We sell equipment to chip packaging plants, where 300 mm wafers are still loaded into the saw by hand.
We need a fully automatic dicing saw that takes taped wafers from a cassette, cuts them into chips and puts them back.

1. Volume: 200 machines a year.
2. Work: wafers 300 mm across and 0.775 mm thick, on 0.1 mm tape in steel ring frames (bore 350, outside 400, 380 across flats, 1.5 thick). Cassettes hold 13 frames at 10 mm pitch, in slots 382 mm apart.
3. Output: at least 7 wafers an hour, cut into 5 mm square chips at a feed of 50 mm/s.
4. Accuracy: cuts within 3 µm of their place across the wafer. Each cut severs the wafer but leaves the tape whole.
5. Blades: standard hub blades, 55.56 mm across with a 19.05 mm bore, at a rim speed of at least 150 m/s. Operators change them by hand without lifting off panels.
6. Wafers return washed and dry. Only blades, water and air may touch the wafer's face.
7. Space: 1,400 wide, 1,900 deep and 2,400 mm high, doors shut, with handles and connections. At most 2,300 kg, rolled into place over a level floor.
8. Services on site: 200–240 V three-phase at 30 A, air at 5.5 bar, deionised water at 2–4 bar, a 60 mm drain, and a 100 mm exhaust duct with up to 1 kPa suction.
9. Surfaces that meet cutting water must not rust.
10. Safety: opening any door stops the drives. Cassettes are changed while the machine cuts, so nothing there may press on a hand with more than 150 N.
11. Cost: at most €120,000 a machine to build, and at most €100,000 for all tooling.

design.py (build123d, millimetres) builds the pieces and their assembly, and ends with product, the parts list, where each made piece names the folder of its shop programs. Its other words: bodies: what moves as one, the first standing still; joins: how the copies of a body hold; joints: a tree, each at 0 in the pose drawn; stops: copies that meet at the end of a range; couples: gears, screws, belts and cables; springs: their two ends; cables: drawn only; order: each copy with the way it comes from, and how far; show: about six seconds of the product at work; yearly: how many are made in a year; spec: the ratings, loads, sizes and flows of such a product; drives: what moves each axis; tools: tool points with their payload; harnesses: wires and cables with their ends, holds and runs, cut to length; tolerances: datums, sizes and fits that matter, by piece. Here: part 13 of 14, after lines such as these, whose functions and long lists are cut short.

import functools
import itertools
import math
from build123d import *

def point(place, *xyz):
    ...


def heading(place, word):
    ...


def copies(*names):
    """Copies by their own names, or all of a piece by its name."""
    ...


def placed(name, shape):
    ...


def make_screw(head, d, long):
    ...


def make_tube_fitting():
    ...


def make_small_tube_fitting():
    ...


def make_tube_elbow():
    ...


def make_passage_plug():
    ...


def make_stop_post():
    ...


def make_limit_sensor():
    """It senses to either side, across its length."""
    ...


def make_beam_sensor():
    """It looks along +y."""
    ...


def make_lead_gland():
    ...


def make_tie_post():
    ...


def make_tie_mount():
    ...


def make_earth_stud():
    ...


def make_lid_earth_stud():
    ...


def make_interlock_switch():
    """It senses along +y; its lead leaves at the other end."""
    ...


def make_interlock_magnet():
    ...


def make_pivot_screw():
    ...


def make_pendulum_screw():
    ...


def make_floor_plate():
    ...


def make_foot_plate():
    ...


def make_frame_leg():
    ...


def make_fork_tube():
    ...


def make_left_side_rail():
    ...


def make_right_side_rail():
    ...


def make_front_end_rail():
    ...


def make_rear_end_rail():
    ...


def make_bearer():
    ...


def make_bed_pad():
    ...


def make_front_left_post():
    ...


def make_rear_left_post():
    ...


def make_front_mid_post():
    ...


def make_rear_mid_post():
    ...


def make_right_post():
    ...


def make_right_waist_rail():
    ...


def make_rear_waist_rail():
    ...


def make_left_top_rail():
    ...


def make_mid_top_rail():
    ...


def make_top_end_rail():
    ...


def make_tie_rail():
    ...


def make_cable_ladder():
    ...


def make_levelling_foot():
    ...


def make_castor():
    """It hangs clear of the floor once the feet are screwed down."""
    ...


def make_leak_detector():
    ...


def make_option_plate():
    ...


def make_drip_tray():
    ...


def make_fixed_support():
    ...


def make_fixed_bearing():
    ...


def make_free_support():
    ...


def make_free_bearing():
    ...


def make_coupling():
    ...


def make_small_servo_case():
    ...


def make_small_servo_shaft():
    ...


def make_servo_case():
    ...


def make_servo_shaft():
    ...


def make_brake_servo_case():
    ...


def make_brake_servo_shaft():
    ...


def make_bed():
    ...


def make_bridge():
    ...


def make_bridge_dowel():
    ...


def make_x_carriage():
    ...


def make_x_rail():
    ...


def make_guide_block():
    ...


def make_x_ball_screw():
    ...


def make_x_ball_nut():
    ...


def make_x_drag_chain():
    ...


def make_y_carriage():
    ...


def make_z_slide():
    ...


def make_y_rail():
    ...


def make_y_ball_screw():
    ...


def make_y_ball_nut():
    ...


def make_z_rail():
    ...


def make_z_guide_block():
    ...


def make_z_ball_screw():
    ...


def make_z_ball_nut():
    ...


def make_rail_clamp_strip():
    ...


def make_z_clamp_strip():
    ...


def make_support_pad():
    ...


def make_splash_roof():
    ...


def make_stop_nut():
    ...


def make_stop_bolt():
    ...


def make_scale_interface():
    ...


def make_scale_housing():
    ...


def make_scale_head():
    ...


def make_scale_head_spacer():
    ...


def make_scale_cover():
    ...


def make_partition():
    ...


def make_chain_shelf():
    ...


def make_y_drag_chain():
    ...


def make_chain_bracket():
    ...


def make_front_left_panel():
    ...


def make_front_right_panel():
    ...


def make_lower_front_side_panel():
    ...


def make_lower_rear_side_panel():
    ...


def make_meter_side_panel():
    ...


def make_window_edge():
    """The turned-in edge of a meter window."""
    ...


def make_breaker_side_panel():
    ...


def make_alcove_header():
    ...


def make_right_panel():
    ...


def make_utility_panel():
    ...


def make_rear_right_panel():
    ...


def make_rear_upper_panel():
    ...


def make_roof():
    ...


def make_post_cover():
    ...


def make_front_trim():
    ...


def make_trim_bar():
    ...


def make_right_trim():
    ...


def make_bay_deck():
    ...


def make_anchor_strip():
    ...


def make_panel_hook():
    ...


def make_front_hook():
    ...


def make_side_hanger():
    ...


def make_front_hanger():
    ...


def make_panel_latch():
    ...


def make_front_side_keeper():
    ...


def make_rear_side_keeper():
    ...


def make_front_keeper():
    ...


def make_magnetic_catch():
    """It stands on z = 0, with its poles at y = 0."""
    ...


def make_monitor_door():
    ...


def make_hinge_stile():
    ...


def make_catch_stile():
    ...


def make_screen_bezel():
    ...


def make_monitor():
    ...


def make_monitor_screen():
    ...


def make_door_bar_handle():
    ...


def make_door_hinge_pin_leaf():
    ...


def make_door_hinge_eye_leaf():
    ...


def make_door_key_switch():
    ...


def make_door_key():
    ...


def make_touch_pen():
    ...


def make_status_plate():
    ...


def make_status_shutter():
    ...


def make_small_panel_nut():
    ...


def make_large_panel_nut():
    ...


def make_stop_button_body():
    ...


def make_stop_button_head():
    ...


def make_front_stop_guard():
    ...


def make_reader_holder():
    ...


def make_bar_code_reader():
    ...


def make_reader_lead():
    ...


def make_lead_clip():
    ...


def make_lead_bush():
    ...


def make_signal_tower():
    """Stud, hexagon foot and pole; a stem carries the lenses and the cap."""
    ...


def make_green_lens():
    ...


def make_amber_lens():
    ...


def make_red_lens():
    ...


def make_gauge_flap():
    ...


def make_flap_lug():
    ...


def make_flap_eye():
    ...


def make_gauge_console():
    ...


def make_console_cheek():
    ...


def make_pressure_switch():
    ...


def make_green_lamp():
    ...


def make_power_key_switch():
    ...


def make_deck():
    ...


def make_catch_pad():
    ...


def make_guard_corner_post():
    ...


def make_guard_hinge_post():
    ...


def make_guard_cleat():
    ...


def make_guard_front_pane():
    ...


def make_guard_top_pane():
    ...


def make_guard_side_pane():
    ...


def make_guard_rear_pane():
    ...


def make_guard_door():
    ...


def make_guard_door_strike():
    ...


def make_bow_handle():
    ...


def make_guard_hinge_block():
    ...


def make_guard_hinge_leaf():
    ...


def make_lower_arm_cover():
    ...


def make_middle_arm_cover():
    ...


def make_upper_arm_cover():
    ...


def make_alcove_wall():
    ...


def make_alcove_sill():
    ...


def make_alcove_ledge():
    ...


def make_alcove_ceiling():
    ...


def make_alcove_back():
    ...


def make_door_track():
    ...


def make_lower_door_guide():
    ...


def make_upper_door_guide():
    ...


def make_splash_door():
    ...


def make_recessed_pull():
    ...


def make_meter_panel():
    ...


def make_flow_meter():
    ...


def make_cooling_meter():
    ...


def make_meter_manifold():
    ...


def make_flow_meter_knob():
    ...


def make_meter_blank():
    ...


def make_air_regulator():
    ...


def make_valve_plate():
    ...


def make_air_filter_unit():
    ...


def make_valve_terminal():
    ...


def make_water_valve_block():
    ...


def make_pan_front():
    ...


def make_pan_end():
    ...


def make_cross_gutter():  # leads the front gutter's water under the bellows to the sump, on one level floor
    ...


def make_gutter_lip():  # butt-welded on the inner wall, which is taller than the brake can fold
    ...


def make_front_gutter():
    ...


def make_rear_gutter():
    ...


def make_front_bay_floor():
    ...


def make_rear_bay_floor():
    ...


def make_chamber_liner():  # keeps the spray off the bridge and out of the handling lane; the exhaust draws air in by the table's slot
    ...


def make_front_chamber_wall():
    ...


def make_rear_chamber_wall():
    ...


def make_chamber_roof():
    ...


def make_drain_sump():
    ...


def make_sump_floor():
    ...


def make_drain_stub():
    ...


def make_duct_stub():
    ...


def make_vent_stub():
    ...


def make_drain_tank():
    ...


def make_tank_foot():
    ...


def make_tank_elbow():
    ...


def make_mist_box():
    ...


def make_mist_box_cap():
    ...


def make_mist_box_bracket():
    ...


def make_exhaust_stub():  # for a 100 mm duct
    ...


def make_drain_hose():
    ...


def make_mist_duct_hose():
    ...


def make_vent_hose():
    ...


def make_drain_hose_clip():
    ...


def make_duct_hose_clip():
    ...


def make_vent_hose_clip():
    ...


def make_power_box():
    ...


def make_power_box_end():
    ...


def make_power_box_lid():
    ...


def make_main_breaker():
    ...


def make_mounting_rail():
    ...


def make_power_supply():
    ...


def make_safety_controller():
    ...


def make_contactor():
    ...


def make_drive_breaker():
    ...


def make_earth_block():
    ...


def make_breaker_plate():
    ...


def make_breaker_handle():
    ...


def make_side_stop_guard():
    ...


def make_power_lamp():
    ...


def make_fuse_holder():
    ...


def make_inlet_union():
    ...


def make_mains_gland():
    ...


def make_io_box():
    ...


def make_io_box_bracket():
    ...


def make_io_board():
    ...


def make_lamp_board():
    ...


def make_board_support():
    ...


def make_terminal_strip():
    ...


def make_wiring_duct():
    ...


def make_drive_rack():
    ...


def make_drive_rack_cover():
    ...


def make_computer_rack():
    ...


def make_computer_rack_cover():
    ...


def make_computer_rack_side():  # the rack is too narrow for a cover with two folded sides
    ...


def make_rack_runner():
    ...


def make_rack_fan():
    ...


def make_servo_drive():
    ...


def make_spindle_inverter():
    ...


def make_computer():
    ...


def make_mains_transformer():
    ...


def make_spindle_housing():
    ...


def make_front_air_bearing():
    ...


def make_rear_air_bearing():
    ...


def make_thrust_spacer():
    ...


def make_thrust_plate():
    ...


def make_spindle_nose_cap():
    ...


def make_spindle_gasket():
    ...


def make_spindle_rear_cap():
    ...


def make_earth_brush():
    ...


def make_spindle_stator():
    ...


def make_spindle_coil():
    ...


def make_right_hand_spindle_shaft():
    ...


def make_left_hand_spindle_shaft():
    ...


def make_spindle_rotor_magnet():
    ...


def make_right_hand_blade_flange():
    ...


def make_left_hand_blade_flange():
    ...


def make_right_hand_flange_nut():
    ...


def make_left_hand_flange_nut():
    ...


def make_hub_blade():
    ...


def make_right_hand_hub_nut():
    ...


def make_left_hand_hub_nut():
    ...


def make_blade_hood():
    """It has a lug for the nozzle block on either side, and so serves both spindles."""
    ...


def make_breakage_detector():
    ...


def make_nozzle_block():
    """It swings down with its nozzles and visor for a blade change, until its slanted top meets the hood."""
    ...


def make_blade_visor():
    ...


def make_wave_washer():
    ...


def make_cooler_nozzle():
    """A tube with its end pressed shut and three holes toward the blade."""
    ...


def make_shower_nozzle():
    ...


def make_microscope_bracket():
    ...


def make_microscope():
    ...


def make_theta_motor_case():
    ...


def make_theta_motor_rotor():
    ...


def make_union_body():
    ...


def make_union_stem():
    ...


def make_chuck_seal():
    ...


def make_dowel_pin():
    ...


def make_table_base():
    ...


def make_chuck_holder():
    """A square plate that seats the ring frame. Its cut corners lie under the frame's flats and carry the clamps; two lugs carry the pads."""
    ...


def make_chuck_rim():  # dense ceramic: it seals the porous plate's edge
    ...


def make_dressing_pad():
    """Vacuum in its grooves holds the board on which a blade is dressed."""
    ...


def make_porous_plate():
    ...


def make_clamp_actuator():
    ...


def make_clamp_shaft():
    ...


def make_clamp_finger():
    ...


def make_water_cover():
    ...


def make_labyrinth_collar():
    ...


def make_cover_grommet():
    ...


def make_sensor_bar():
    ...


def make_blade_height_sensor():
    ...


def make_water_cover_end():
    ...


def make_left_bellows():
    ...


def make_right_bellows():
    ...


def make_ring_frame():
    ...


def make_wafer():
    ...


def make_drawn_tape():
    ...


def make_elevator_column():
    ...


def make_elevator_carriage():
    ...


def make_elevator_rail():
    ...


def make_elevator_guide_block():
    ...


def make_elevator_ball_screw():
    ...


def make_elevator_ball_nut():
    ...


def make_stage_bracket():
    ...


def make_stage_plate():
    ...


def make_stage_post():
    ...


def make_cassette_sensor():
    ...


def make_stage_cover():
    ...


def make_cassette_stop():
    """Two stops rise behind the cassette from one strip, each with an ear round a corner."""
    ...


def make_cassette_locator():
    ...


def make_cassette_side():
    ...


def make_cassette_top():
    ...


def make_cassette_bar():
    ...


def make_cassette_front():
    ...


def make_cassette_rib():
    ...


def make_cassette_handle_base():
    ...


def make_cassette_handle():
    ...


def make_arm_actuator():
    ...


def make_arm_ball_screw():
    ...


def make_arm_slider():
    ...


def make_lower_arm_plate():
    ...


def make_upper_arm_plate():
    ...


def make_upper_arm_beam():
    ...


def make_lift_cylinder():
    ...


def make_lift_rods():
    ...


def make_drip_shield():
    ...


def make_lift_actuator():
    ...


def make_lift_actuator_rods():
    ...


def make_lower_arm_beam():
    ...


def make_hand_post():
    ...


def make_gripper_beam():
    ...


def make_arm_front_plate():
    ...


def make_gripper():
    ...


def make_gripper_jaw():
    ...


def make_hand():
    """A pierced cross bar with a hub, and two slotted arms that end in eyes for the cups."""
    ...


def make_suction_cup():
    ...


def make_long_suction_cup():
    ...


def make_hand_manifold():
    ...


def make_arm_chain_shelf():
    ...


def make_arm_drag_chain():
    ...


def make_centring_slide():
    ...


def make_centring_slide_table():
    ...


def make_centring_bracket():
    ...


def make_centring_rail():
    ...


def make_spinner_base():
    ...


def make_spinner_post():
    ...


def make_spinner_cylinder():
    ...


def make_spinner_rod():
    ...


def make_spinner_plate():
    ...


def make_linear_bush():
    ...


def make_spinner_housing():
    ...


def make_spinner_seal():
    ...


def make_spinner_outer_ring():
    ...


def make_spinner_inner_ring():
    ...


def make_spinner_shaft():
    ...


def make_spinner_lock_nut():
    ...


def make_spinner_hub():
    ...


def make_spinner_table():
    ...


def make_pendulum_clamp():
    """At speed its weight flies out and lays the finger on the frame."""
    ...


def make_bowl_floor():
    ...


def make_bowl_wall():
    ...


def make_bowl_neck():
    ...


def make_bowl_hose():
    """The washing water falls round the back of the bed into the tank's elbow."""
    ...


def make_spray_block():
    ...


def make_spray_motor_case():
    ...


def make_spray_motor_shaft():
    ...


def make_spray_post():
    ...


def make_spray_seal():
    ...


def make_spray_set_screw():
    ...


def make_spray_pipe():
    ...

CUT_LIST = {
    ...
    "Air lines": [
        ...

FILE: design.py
        ("upper beam 2", 141, (934, 756, 1378), (960, 749, 1374), (975, 731, 1365), "upper lift down"), ("upper beam 2", 257, (925, 761, 1344), (953, 754, 1293), "upper lift up"),
        ("upper beam 2", 494, (957, 756, 1370), (1049, 752, 1341), (1126, 742, 1289), (1115, 730, 1244), (1021, 714, 1192), "upper hand vacuum"),
        ("rung 3", 320, (596, 1404, 1126), "lower shelf"), ("lower shelf", 285, "lower foot"), ("lower foot", 589, "lower post"),
        ("lower post", 299, (653, 760, 1184), (674, 802, 1138), (701, 812, 1079), (729, 785, 1058), "lower beam"),

        ("lower beam", 204, (940, 713, 1055), (971, 711, 1043), "lower hand vacuum"), ("lower beam", 192, (838, 699, 1055), (851, 674, 1048), "gripper"),
        ("air clamps gauge", 294, "post 1"), ("air drying air gauge", 318, "post 1"), ("air wafer vacuum gauge", 324, "post 1"), ("air table vacuum gauge", 331, "post 1"),
        ("air spinner vacuum gauge", 338, "post 1"), ("air lower hand vacuum gauge", 346, "post 1"), ("air upper hand vacuum gauge", 358, (244, 244, 1489), (129, 117, 1448), "post 1"),
        ("post 1", 310, "post 2"), ("post 2", 180, "post 3"), ("post 3", 180, "post 4"), ("post 4", 132, "console"), ("console", 101, (193, 72, 628), "gauge 1"),
        ("console", 139, (224, 79, 630), "gauge 2"), ("console", 181, (258, 84, 630), "gauge 3"), ("console", 219, "gauge 4"), ("console", 159, (202, 98, 660), "gauge 5"),
        ("console", 176, "gauge 6"), ("console", 208, (198, 55, 639), (263, 105, 673), "gauge 7"),
    ],
    "Clamp tubes": [
        *[(f"table {k}", 150, f"clamp {k}") for k in (1, 2, 3, 4)], *[(f"pad vacuum {k}", 135, f"pad {k}") for k in (1, 2)],
    ],
    "Cup tubes": [
        ("lower barb 1", 254, (844, 602, 1023), (811, 588, 1020), "lower cup 1"), ("lower barb 2", 245, "lower cup 2"),
        ("lower barb 3", 162, (1046, 633, 1019), (1050, 602, 1019), "lower cup 3"), ("lower barb 4", 147, "lower cup 4"), ("upper barb 1", 254, "upper cup 1"),
        ("upper barb 2", 246, (913, 762, 1156), (844, 808, 1165), "upper cup 2"), ("upper barb 3", 162, "upper cup 3"), ("upper barb 4", 147, "upper cup 4"),
    ],
}


# ---------------------------------------------------------------- assembly

if __name__ == "__main__":
    assembly = Compound(children=[
        *placed("Tube fitting", make_tube_fitting()),  # Tube fitting
        *placed("Small tube fitting", make_small_tube_fitting()),  # Small tube fitting
        *placed("Tube elbow", make_tube_elbow()),  # Tube elbow
        *placed("Passage plug", make_passage_plug()),  # Passage plug
        *placed("Stop post", make_stop_post()),  # Stop post
        *placed("Limit sensor", make_limit_sensor()),  # Limit sensor
        *placed("Beam sensor", make_beam_sensor()),  # Beam sensor
        *placed("Lead gland", make_lead_gland()),  # Lead gland
        *placed("Tie post", make_tie_post()),  # Tie post
        *placed("Tie mount", make_tie_mount()),  # Tie mount
        *placed("Earth stud", make_earth_stud()),  # Earth stud
        *placed("Interlock switch", make_interlock_switch()),  # Interlock switch
        *placed("Interlock magnet", make_interlock_magnet()),  # Interlock magnet
        *placed("Pivot screw", make_pivot_screw()),  # Pivot screw
        *placed("Pendulum screw", make_pendulum_screw()),  # Pendulum screw
        *placed("Floor plate", make_floor_plate()),  # Floor plate
        *placed("Foot plate", make_foot_plate()),  # Foot plate
        *placed("Frame leg", make_frame_leg()),  # Frame leg
        *placed("Fork tube", make_fork_tube()),  # Fork tube
        *placed("Left side rail", make_left_side_rail()),  # Left side rail
        *placed("Right side rail", make_right_side_rail()),  # Right side rail
        *placed("Front end rail", make_front_end_rail()),  # Front end rail
        *placed("Rear end rail", make_rear_end_rail()),  # Rear end rail
        *placed("Bearer", make_bearer()),  # Bearer
        *placed("Bed pad", make_bed_pad()),  # Bed pad
        *placed("Front left post", make_front_left_post()),  # Front left post
        *placed("Rear left post", make_rear_left_post()),  # Rear left post
        *placed("Front mid post", make_front_mid_post()),  # Front mid post
        *placed("Rear mid post", make_rear_mid_post()),  # Rear mid post
        *placed("Right post", make_right_post()),  # Right post
        *placed("Right waist rail", make_right_waist_rail()),  # Right waist rail
        *placed("Rear waist rail", make_rear_waist_rail()),  # Rear waist rail
        *placed("Left top rail", make_left_top_rail()),  # Left top rail
        *placed("Mid top rail", make_mid_top_rail()),  # Mid top rail
        *placed("Top end rail", make_top_end_rail()),  # Top end rail
        *placed("Levelling foot", make_levelling_foot()),  # Levelling foot
        *placed("Castor", make_castor()),  # Castor
        *placed("Drip tray", make_drip_tray()),  # Drip tray
        *placed("Leak detector", make_leak_detector()),  # Leak detector
        *placed("Tie rail", make_tie_rail()),  # Tie rail
        *placed("Cable ladder", make_cable_ladder()),  # Cable ladder
        *placed("Fixed support", make_fixed_support()),  # Fixed support
        *placed("Fixed bearing", make_fixed_bearing()),  # Fixed bearing
        *placed("Free support", make_free_support()),  # Free support
        *placed("Free bearing", make_free_bearing()),  # Free bearing
        *placed("Coupling", make_coupling()),  # Coupling
        *placed("Small servo case", make_small_servo_case()),  # Small servo case
        *placed("Small servo shaft", make_small_servo_shaft()),  # Small servo shaft
        *placed("Servo case", make_servo_case()),  # Servo case
        *placed("Servo shaft", make_servo_shaft()),  # Servo shaft
        *placed("Brake servo case", make_brake_servo_case()),  # Brake servo case
        *placed("Brake servo shaft", make_brake_servo_shaft()),  # Brake servo shaft
        *placed("Bed", make_bed()),  # Bed
        *placed("Bridge", make_bridge()),  # Bridge
        *placed("Bridge dowel", make_bridge_dowel()),  # Bridge dowel
        *placed("X carriage", make_x_carriage()),  # X carriage
        *placed("X rail", make_x_rail()),  # X rail
        *placed("Guide block", make_guide_block()),  # Guide block
        *placed("X ball screw", make_x_ball_screw()),  # X ball screw
        *placed("X ball nut", make_x_ball_nut()),  # X ball nut
        *placed("X drag chain", make_x_drag_chain()),  # X drag chain
        *placed("Y carriage", make_y_carriage()),  # Y carriage
        *placed("Z slide", make_z_slide()),  # Z slide
        *placed("Rail clamp strip", make_rail_clamp_strip()),  # Rail clamp strip
        *placed("Z clamp strip", make_z_clamp_strip()),  # Z clamp strip
        *placed("Support pad", make_support_pad()),  # Support pad
        *placed("Splash roof", make_splash_roof()),  # Splash roof
        *placed("Stop nut", make_stop_nut()),  # Stop nut
        *placed("Stop bolt", make_stop_bolt()),  # Stop bolt
        *placed("Scale interface", make_scale_interface()),  # Scale interface
        *placed("Scale housing", make_scale_housing()),  # Scale housing
        *placed("Scale head", make_scale_head()),  # Scale head
        *placed("Scale head spacer", make_scale_head_spacer()),  # Scale head spacer
        *placed("Scale cover", make_scale_cover()),  # Scale cover
        *placed("Partition", make_partition()),  # Partition
        *placed("Chain shelf", make_chain_shelf()),  # Chain shelf
        *placed("Y drag chain", make_y_drag_chain()),  # Y drag chain
        *placed("Chain bracket", make_chain_bracket()),  # Chain bracket
        *placed("Y rail", make_y_rail()),  # Y rail
        *placed("Y ball screw", make_y_ball_screw()),  # Y ball screw
        *placed("Y ball nut", make_y_ball_nut()),  # Y ball nut
        *placed("Z rail", make_z_rail()),  # Z rail
        *placed("Z guide block", make_z_guide_block()),  # Z guide block
        *placed("Z ball screw", make_z_ball_screw()),  # Z ball screw
        *placed("Z ball nut", make_z_ball_nut()),  # Z ball nut
        *placed("Front left panel", make_front_left_panel()),  # Front left panel
        *placed("Front right panel", make_front_right_panel()),  # Front right panel
        *placed("Lower front side panel", make_lower_front_side_panel()),  # Lower front side panel
        *placed("Lower rear side panel", make_lower_rear_side_panel()),  # Lower rear side panel
        *placed("Meter side panel", make_meter_side_panel()),  # Meter side panel
        *placed("Window edge", make_window_edge()),  # Window edge
        *placed("Breaker side panel", make_breaker_side_panel()),  # Breaker side panel
        *placed("Alcove header", make_alcove_header()),  # Alcove header
        *placed("Right panel", make_right_panel()),  # Right panel
        *placed("Utility panel", make_utility_panel()),  # Utility panel
        *placed("Rear right panel", make_rear_right_panel()),  # Rear right panel
        *placed("Rear upper panel", make_rear_upper_panel()),  # Rear upper panel
        *placed("Roof", make_roof()),  # Roof
        *placed("Post cover", make_post_cover()),  # Post cover
        *placed("Front trim", make_front_trim()),  # Front trim
        *placed("Trim bar", make_trim_bar()),  # Trim bar
        *placed("Right trim", make_right_trim()),  # Right trim
        *placed("Bay deck", make_bay_deck()),  # Bay deck
        *placed("Option plate", make_option_plate()),  # Option plate
        *placed("Anchor strip", make_anchor_strip()),  # Anchor strip
        *placed("Panel hook", make_panel_hook()),  # Panel hook
        *placed("Front hook", make_front_hook()),  # Front hook
        *placed("Side hanger", make_side_hanger()),  # Side hanger
        *placed("Front hanger", make_front_hanger()),  # Front hanger
        *placed("Panel latch", make_panel_latch()),  # Panel latch
        *placed("Front side keeper", make_front_side_keeper()),  # Front side keeper
        *placed("Rear side keeper", make_rear_side_keeper()),  # Rear side keeper
        *placed("Front keeper", make_front_keeper()),  # Front keeper
        *placed("Magnetic catch", make_magnetic_catch()),  # Magnetic catch
        *placed("Monitor door", make_monitor_door()),  # Monitor door
        *placed("Hinge stile", make_hinge_stile()),  # Hinge stile
        *placed("Catch stile", make_catch_stile()),  # Catch stile
        *placed("Screen bezel", make_screen_bezel()),  # Screen bezel
        *placed("Monitor", make_monitor()),  # Monitor
        *placed("Monitor screen", make_monitor_screen()),  # Monitor screen
        *placed("Door bar handle", make_door_bar_handle()),  # Door bar handle
        *placed("Door hinge pin leaf", make_door_hinge_pin_leaf()),  # Door hinge pin leaf
        *placed("Door hinge eye leaf", make_door_hinge_eye_leaf()),  # Door hinge eye leaf
        *placed("Door key switch", make_door_key_switch()),  # Door key switch
        *placed("Door key", make_door_key()),  # Door key
        *placed("Touch pen", make_touch_pen()),  # Touch pen
        *placed("Status plate", make_status_plate()),  # Status plate
        *placed("Status shutter", make_status_shutter()),  # Status shutter
        *placed("Small panel nut", make_small_panel_nut()),  # Small panel nut
        *placed("Large panel nut", make_large_panel_nut()),  # Large panel nut
        *placed("Stop button body", make_stop_button_body()),  # Stop button body
        *placed("Stop button head", make_stop_button_head()),  # Stop button head
        *placed("Front stop guard", make_front_stop_guard()),  # Front stop guard
        *placed("Reader holder", make_reader_holder()),  # Reader holder
        *placed("Bar code reader", make_bar_code_reader()),  # Bar code reader
        *placed("Reader lead", make_reader_lead()),  # Reader lead
        *placed("Lead clip", make_lead_clip()),  # Lead clip
        *placed("Lead bush", make_lead_bush()),  # Lead bush
        *placed("Signal tower", make_signal_tower()),  # Signal tower
        *placed("Green lens", make_green_lens()),  # Green lens
        *placed("Amber lens", make_amber_lens()),  # Amber lens
        *placed("Red lens", make_red_lens()),  # Red lens
        *placed("Gauge flap", make_gauge_flap()),  # Gauge flap
        *placed("Flap lug", make_flap_lug()),  # Flap lug
        *placed("Flap eye", make_flap_eye()),  # Flap eye
        *placed("Gauge console", make_gauge_console()),  # Gauge console
        *placed("Console cheek", make_console_cheek()),  # Console cheek
        *placed("Pressure switch", make_pressure_switch()),  # Pressure switch
        *placed("Green lamp", make_green_lamp()),  # Green lamp
        *placed("Power key switch", make_power_key_switch()),  # Power key switch
        *placed("Deck", make_deck()),  # Deck
        *placed("Guard corner post", make_guard_corner_post()),  # Guard corner post
        *placed("Guard hinge post", make_guard_hinge_post()),  # Guard hinge post
        *placed("Guard cleat", make_guard_cleat()),  # Guard cleat
        *placed("Guard front pane", make_guard_front_pane()),  # Guard front pane
        *placed("Guard top pane", make_guard_top_pane()),  # Guard top pane
        *placed("Guard side pane", make_guard_side_pane()),  # Guard side pane
        *placed("Guard rear pane", make_guard_rear_pane()),  # Guard rear pane
        *placed("Guard door", make_guard_door()),  # Guard door
        *placed("Guard door strike", make_guard_door_strike()),  # Guard door strike
        *placed("Bow handle", make_bow_handle()),  # Bow handle
        *placed("Guard hinge block", make_guard_hinge_block()),  # Guard hinge block
        *placed("Guard hinge leaf", make_guard_hinge_leaf()),  # Guard hinge leaf
        *placed("Lower arm cover", make_lower_arm_cover()),  # Lower arm cover
        *placed("Middle arm cover", make_middle_arm_cover()),  # Middle arm cover
        *placed("Upper arm cover", make_upper_arm_cover()),  # Upper arm cover
        *placed("Catch pad", make_catch_pad()),  # Catch pad
        *placed("Alcove wall", make_alcove_wall()),  # Alcove wall
        *placed("Alcove sill", make_alcove_sill()),  # Alcove sill
        *placed("Alcove ledge", make_alcove_ledge()),  # Alcove ledge
        *placed("Alcove ceiling", make_alcove_ceiling()),  # Alcove ceiling
        *placed("Alcove back", make_alcove_back()),  # Alcove back
        *placed("Door track", make_door_track()),  # Door track
        *placed("Lower door guide", make_lower_door_guide()),  # Lower door guide
        *placed("Upper door guide", make_upper_door_guide()),  # Upper door guide
        *placed("Splash door", make_splash_door()),  # Splash door
        *placed("Recessed pull", make_recessed_pull()),  # Recessed pull
        *placed("Meter panel", make_meter_panel()),  # Meter panel
        *placed("Flow meter", make_flow_meter()),  # Flow meter
        *placed("Meter manifold", make_meter_manifold()),  # Meter manifold
        *placed("Cooling meter", make_cooling_meter()),  # Cooling meter
        *placed("Valve plate", make_valve_plate()),  # Valve plate
        *placed("Air filter unit", make_air_filter_unit()),  # Air filter unit
        *placed("Valve terminal", make_valve_terminal()),  # Valve terminal
        *placed("Water valve block", make_water_valve_block()),  # Water valve block
        *placed("Flow meter knob", make_flow_meter_knob()),  # Flow meter knob
        *placed("Meter blank", make_meter_blank()),  # Meter blank
        *placed("Air regulator", make_air_regulator()),  # Air regulator
        *placed("Pan front", make_pan_front()),  # Pan front
        *placed("Pan end", make_pan_end()),  # Pan end
        *placed("Front gutter", make_front_gutter()),  # Front gutter
        *placed("Rear gutter", make_rear_gutter()),  # Rear gutter
        *placed("Gutter lip", make_gutter_lip()),  # Gutter lip
        *placed("Cross gutter", make_cross_gutter()),  # Cross gutter
        *placed("Front bay floor", make_front_bay_floor()),  # Front bay floor
        *placed("Rear bay floor", make_rear_bay_floor()),  # Rear bay floor
        *placed("Chamber liner", make_chamber_liner()),  # Chamber liner
        *placed("Front chamber wall", make_front_chamber_wall()),  # Front chamber wall
        *placed("Rear chamber wall", make_rear_chamber_wall()),  # Rear chamber wall
        *placed("Chamber roof", make_chamber_roof()),  # Chamber roof
        *placed("Drain sump", make_drain_sump()),  # Drain sump
        *placed("Sump floor", make_sump_floor()),  # Sump floor
        *placed("Drain stub", make_drain_stub()),  # Drain stub
        *placed("Duct stub", make_duct_stub()),  # Duct stub
        *placed("Vent stub", make_vent_stub()),  # Vent stub
        *placed("Drain tank", make_drain_tank()),  # Drain tank
        *placed("Tank foot", make_tank_foot()),  # Tank foot
        *placed("Tank elbow", make_tank_elbow()),  # Tank elbow
        *placed("Mist box", make_mist_box()),  # Mist box
        *placed("Mist box cap", make_mist_box_cap()),  # Mist box cap
        *placed("Mist box bracket", make_mist_box_bracket()),  # Mist box bracket
        *placed("Exhaust stub", make_exhaust_stub()),  # Exhaust stub
        *placed("Drain hose clip", make_drain_hose_clip()),  # Drain hose clip
        *placed("Duct hose clip", make_duct_hose_clip()),  # Duct hose clip
        *placed("Vent hose clip", make_vent_hose_clip()),  # Vent hose clip
        *placed("Drain hose", make_drain_hose()),  # Drain hose
        *placed("Mist duct hose", make_mist_duct_hose()),  # Mist duct hose
        *placed("Vent hose", make_vent_hose()),  # Vent hose
        *placed("Power box", make_power_box()),  # Power box
        *placed("Power box end", make_power_box_end()),  # Power box end
        *placed("Power box lid", make_power_box_lid()),  # Power box lid
        *placed("Main breaker", make_main_breaker()),  # Main breaker
        *placed("Mounting rail", make_mounting_rail()),  # Mounting rail
        *placed("Power supply", make_power_supply()),  # Power supply
        *placed("Safety controller", make_safety_controller()),  # Safety controller
        *placed("Contactor", make_contactor()),  # Contactor
        *placed("Drive breaker", make_drive_breaker()),  # Drive breaker
        *placed("Earth block", make_earth_block()),  # Earth block
        *placed("Breaker plate", make_breaker_plate()),  # Breaker plate
        *placed("Breaker handle", make_breaker_handle()),  # Breaker handle
        *placed("Side stop guard", make_side_stop_guard()),  # Side stop guard
        *placed("Lid earth stud", make_lid_earth_stud()),  # Lid earth stud
        *placed("Power lamp", make_power_lamp()),  # Power lamp
        *placed("Fuse holder", make_fuse_holder()),  # Fuse holder
        *placed("Inlet union", make_inlet_union()),  # Inlet union
        *placed("Mains gland", make_mains_gland()),  # Mains gland
        *placed("IO box", make_io_box()),  # IO box
        *placed("IO box bracket", make_io_box_bracket()),  # IO box bracket
        *placed("IO board", make_io_board()),  # IO board
        *placed("Lamp board", make_lamp_board()),  # Lamp board
        *placed("Board support", make_board_support()),  # Board support
        *placed("Terminal strip", make_terminal_strip()),  # Terminal strip
        *placed("Wiring duct", make_wiring_duct()),  # Wiring duct
        *placed("Drive rack", make_drive_rack()),  # Drive rack
        *placed("Drive rack cover", make_drive_rack_cover()),  # Drive rack cover
        *placed("Computer rack", make_computer_rack()),  # Computer rack
        *placed("Computer rack cover", make_computer_rack_cover()),  # Computer rack cover
        *placed("Computer rack side", make_computer_rack_side()),  # Computer rack side
        *placed("Rack fan", make_rack_fan()),  # Rack fan
        *placed("Servo drive", make_servo_drive()),  # Servo drive
        *placed("Spindle inverter", make_spindle_inverter()),  # Spindle inverter
        *placed("Computer", make_computer()),  # Computer
        *placed("Mains transformer", make_mains_transformer()),  # Mains transformer
        *placed("Rack runner", make_rack_runner()),  # Rack runner
        *placed("Spindle housing", make_spindle_housing()),  # Spindle housing
        *placed("Front air bearing", make_front_air_bearing()),  # Front air bearing
        *placed("Rear air bearing", make_rear_air_bearing()),  # Rear air bearing
        *placed("Thrust spacer", make_thrust_spacer()),  # Thrust spacer
        *placed("Thrust plate", make_thrust_plate()),  # Thrust plate
        *placed("Spindle nose cap", make_spindle_nose_cap()),  # Spindle nose cap
        *placed("Spindle gasket", make_spindle_gasket()),  # Spindle gasket
        *placed("Spindle rear cap", make_spindle_rear_cap()),  # Spindle rear cap
        *placed("Earth brush", make_earth_brush()),  # Earth brush
        *placed("Spindle stator", make_spindle_stator()),  # Spindle stator
        *placed("Spindle coil", make_spindle_coil()),  # Spindle coil
        *placed("Right-hand spindle shaft", make_right_hand_spindle_shaft()),  # Right-hand spindle shaft
        *placed("Right-hand blade flange", make_right_hand_blade_flange()),  # Right-hand blade flange
        *placed("Right-hand flange nut", make_right_hand_flange_nut()),  # Right-hand flange nut
        *placed("Right-hand hub nut", make_right_hand_hub_nut()),  # Right-hand hub nut
        *placed("Left-hand spindle shaft", make_left_hand_spindle_shaft()),  # Left-hand spindle shaft
        *placed("Left-hand blade flange", make_left_hand_blade_flange()),  # Left-hand blade flange
        *placed("Left-hand flange nut", make_left_hand_flange_nut()),  # Left-hand flange nut
        *placed("Left-hand hub nut", make_left_hand_hub_nut()),  # Left-hand hub nut
        *placed("Spindle rotor magnet", make_spindle_rotor_magnet()),  # Spindle rotor magnet
        *placed("Hub blade", make_hub_blade()),  # Hub blade
        *placed("Blade hood", make_blade_hood()),  # Blade hood
        *placed("Breakage detector", make_breakage_detector()),  # Breakage detector
        *placed("Nozzle block", make_nozzle_block()),  # Nozzle block
        *placed("Blade visor", make_blade_visor()),  # Blade visor
        *placed("Wave washer", make_wave_washer()),  # Wave washer
        *placed("Cooler nozzle", make_cooler_nozzle()),  # Cooler nozzle
        *placed("Shower nozzle", make_shower_nozzle()),  # Shower nozzle
        *placed("Microscope bracket", make_microscope_bracket()),  # Microscope bracket
        *placed("Microscope", make_microscope()),  # Microscope
        *placed("Theta motor case", make_theta_motor_case()),  # Theta motor case
        *placed("Theta motor rotor", make_theta_motor_rotor()),  # Theta motor rotor
        *placed("Table base", make_table_base()),  # Table base
        *placed("Union body", make_union_body()),  # Union body
        *placed("Union stem", make_union_stem()),  # Union stem
        *placed("Chuck seal", make_chuck_seal()),  # Chuck seal
        *placed("Dowel pin", make_dowel_pin()),  # Dowel pin
        *placed("Chuck holder", make_chuck_holder()),  # Chuck holder
        *placed("Chuck rim", make_chuck_rim()),  # Chuck rim
        *placed("Dressing pad", make_dressing_pad()),  # Dressing pad
        *placed("Porous plate", make_porous_plate()),  # Porous plate
        *placed("Clamp actuator", make_clamp_actuator()),  # Clamp actuator
        *placed("Clamp shaft", make_clamp_shaft()),  # Clamp shaft
        *placed("Clamp finger", make_clamp_finger()),  # Clamp finger
        *placed("Water cover", make_water_cover()),  # Water cover
        *placed("Labyrinth collar", make_labyrinth_collar()),  # Labyrinth collar
        *placed("Sensor bar", make_sensor_bar()),  # Sensor bar
        *placed("Cover grommet", make_cover_grommet()),  # Cover grommet
        *placed("Blade height sensor", make_blade_height_sensor()),  # Blade height sensor
        *placed("Water cover end", make_water_cover_end()),  # Water cover end
        *placed("Left bellows", make_left_bellows()),  # Left bellows
        *placed("Right bellows", make_right_bellows()),  # Right bellows
        *placed("Ring frame", make_ring_frame()),  # Ring frame
        *placed("Wafer", make_wafer()),  # Wafer
        *placed("Drawn tape", make_drawn_tape()),  # Drawn tape
        *placed("Elevator column", make_elevator_column()),  # Elevator column
        *placed("Elevator carriage", make_elevator_carriage()),  # Elevator carriage
        *placed("Stage bracket", make_stage_bracket()),  # Stage bracket
        *placed("Stage plate", make_stage_plate()),  # Stage plate
        *placed("Stage post", make_stage_post()),  # Stage post
        *placed("Stage cover", make_stage_cover()),  # Stage cover
        *placed("Cassette stop", make_cassette_stop()),  # Cassette stop
        *placed("Cassette sensor", make_cassette_sensor()),  # Cassette sensor
        *placed("Cassette locator", make_cassette_locator()),  # Cassette locator
        *placed("Elevator rail", make_elevator_rail()),  # Elevator rail
        *placed("Elevator guide block", make_elevator_guide_block()),  # Elevator guide block
        *placed("Elevator ball screw", make_elevator_ball_screw()),  # Elevator ball screw
        *placed("Elevator ball nut", make_elevator_ball_nut()),  # Elevator ball nut
        *placed("Cassette side", make_cassette_side()),  # Cassette side
        *placed("Cassette top", make_cassette_top()),  # Cassette top
        *placed("Cassette bar", make_cassette_bar()),  # Cassette bar
        *placed("Cassette front", make_cassette_front()),  # Cassette front
        *placed("Cassette rib", make_cassette_rib()),  # Cassette rib
        *placed("Cassette handle base", make_cassette_handle_base()),  # Cassette handle base
        *placed("Cassette handle", make_cassette_handle()),  # Cassette handle
        *placed("Arm actuator", make_arm_actuator()),  # Arm actuator
        *placed("Arm ball screw", make_arm_ball_screw()),  # Arm ball screw
        *placed("Arm slider", make_arm_slider()),  # Arm slider
        *placed("Lower arm plate", make_lower_arm_plate()),  # Lower arm plate
        *placed("Upper arm plate", make_upper_arm_plate()),  # Upper arm plate
        *placed("Upper arm beam", make_upper_arm_beam()),  # Upper arm beam
        *placed("Lift cylinder", make_lift_cylinder()),  # Lift cylinder
        *placed("Lift rods", make_lift_rods()),  # Lift rods
        *placed("Drip shield", make_drip_shield()),  # Drip shield
        *placed("Lift actuator", make_lift_actuator()),  # Lift actuator
        *placed("Lift actuator rods", make_lift_actuator_rods()),  # Lift actuator rods
        *placed("Lower arm beam", make_lower_arm_beam()),  # Lower arm beam
        *placed("Hand post", make_hand_post()),  # Hand post
        *placed("Gripper beam", make_gripper_beam()),  # Gripper beam
        *placed("Arm front plate", make_arm_front_plate()),  # Arm front plate
        *placed("Gripper", make_gripper()),  # Gripper
        *placed("Gripper jaw", make_gripper_jaw()),  # Gripper jaw
        *placed("Hand", make_hand()),  # Hand
        *placed("Suction cup", make_suction_cup()),  # Suction cup
        *placed("Long suction cup", make_long_suction_cup()),  # Long suction cup
        *placed("Hand manifold", make_hand_manifold()),  # Hand manifold
        *placed("Arm chain shelf", make_arm_chain_shelf()),  # Arm chain shelf
        *placed("Arm drag chain", make_arm_drag_chain()),  # Arm drag chain
        *placed("Centring slide", make_centring_slide()),  # Centring slide
        *placed("Centring slide table", make_centring_slide_table()),  # Centring slide table
        *placed("Centring bracket", make_centring_bracket()),  # Centring bracket
        *placed("Centring rail", make_centring_rail()),  # Centring rail
        *placed("Spinner base", make_spinner_base()),  # Spinner base
        *placed("Spinner post", make_spinner_post()),  # Spinner post
        *placed("Spinner cylinder", make_spinner_cylinder()),  # Spinner cylinder
        *placed("Spinner rod", make_spinner_rod()),  # Spinner rod
        *placed("Spinner plate", make_spinner_plate()),  # Spinner plate
        *placed("Linear bush", make_linear_bush()),  # Linear bush
        *placed("Spinner housing", make_spinner_housing()),  # Spinner housing
        *placed("Spinner outer ring", make_spinner_outer_ring()),  # Spinner outer ring
        *placed("Spinner inner ring", make_spinner_inner_ring()),  # Spinner inner ring
        *placed("Spinner seal", make_spinner_seal()),  # Spinner seal
        *placed("Spinner shaft", make_spinner_shaft()),  # Spinner shaft
        *placed("Spinner lock nut", make_spinner_lock_nut()),  # Spinner lock nut
        *placed("Spinner hub", make_spinner_hub()),  # Spinner hub
        *placed("Spinner table", make_spinner_table()),  # Spinner table
        *placed("Pendulum clamp", make_pendulum_clamp()),  # Pendulum clamp
        *placed("Bowl floor", make_bowl_floor()),  # Bowl floor
        *placed("Bowl wall", make_bowl_wall()),  # Bowl wall
        *placed("Bowl neck", make_bowl_neck()),  # Bowl neck
        *placed("Bowl hose", make_bowl_hose()),  # Bowl hose
        *placed("Spray block", make_spray_block()),  # Spray block
        *placed("Spray motor case", make_spray_motor_case()),  # Spray motor case
        *placed("Spray motor shaft", make_spray_motor_shaft()),  # Spray motor shaft
        *placed("Spray post", make_spray_post()),  # Spray post
        *placed("Spray seal", make_spray_seal()),  # Spray seal
        *placed("Spray set screw", make_spray_set_screw()),  # Spray set screw
        *placed("Spray pipe", make_spray_pipe()),  # Spray pipe
        *placed("Button screw M5x10", make_screw("Button", 5, 10)),  # Button screw M5x10
        *placed("Cap screw M16x60", make_screw("Cap", 16, 60)),  # Cap screw M16x60
        *placed("Cap screw M6x25", make_screw("Cap", 6, 25)),  # Cap screw M6x25
        *placed("Cap screw M5x20", make_screw("Cap", 5, 20)),  # Cap screw M5x20
        *placed("Cap screw M6x16", make_screw("Cap", 6, 16)),  # Cap screw M6x16
        *placed("Cap screw M6x20", make_screw("Cap", 6, 20)),  # Cap screw M6x20
        *placed("Cap screw M5x16", make_screw("Cap", 5, 16)),  # Cap screw M5x16
        *placed("Button screw M4x8", make_screw("Button", 4, 8)),  # Button screw M4x8
        *placed("Cap screw M6x45", make_screw("Cap", 6, 45)),  # Cap screw M6x45
        *placed("Countersunk screw M6x20", make_screw("Countersunk", 6, 20)),  # Countersunk screw M6x20
        *placed("Cap screw M4x70", make_screw("Cap", 4, 70)),  # Cap screw M4x70
        *placed("Button screw M4x12", make_screw("Button", 4, 12)),  # Button screw M4x12
        *placed("Cap screw M4x16", make_screw("Cap", 4, 16)),  # Cap screw M4x16
        *placed("Cap screw M3x10", make_screw("Cap", 3, 10)),  # Cap screw M3x10
        *placed("Countersunk screw M3x20", make_screw("Countersunk", 3, 20)),  # Countersunk screw M3x20
        *placed("Countersunk screw M3x10", make_screw("Countersunk", 3, 10)),  # Countersunk screw M3x10
        *placed("Cap screw M8x25", make_screw("Cap", 8, 25)),  # Cap screw M8x25
        *placed("Cap screw M3x30", make_screw("Cap", 3, 30)),  # Cap screw M3x30
    ])


# ---------------------------------------------------------------- joints and drives

JOINTS, STOPS, DRIVES, COUPLES = [], [], [], []


def joint(kind, name, on, place, axis, span=None, **more):
    """A joint that moves the body of its own name, about or along an axis of this place."""
    JOINTS.append({"name": name, "type": kind, "on": on, "moves": name, "at": point(place, 0, 0, 0), "axis": heading(place, axis), **({"range": list(span)} if span else {}), **more})


def stop(name, at, *between):
    STOPS.append({"joint": name, "at": at, "between": copies(*between)})


def drive(name, by, rated, peak, speed, brake=False):
    DRIVES.append({"joint": name, "by": copies(*by), "rated": rated, "peak": peak, "speed": speed, "brake": brake})
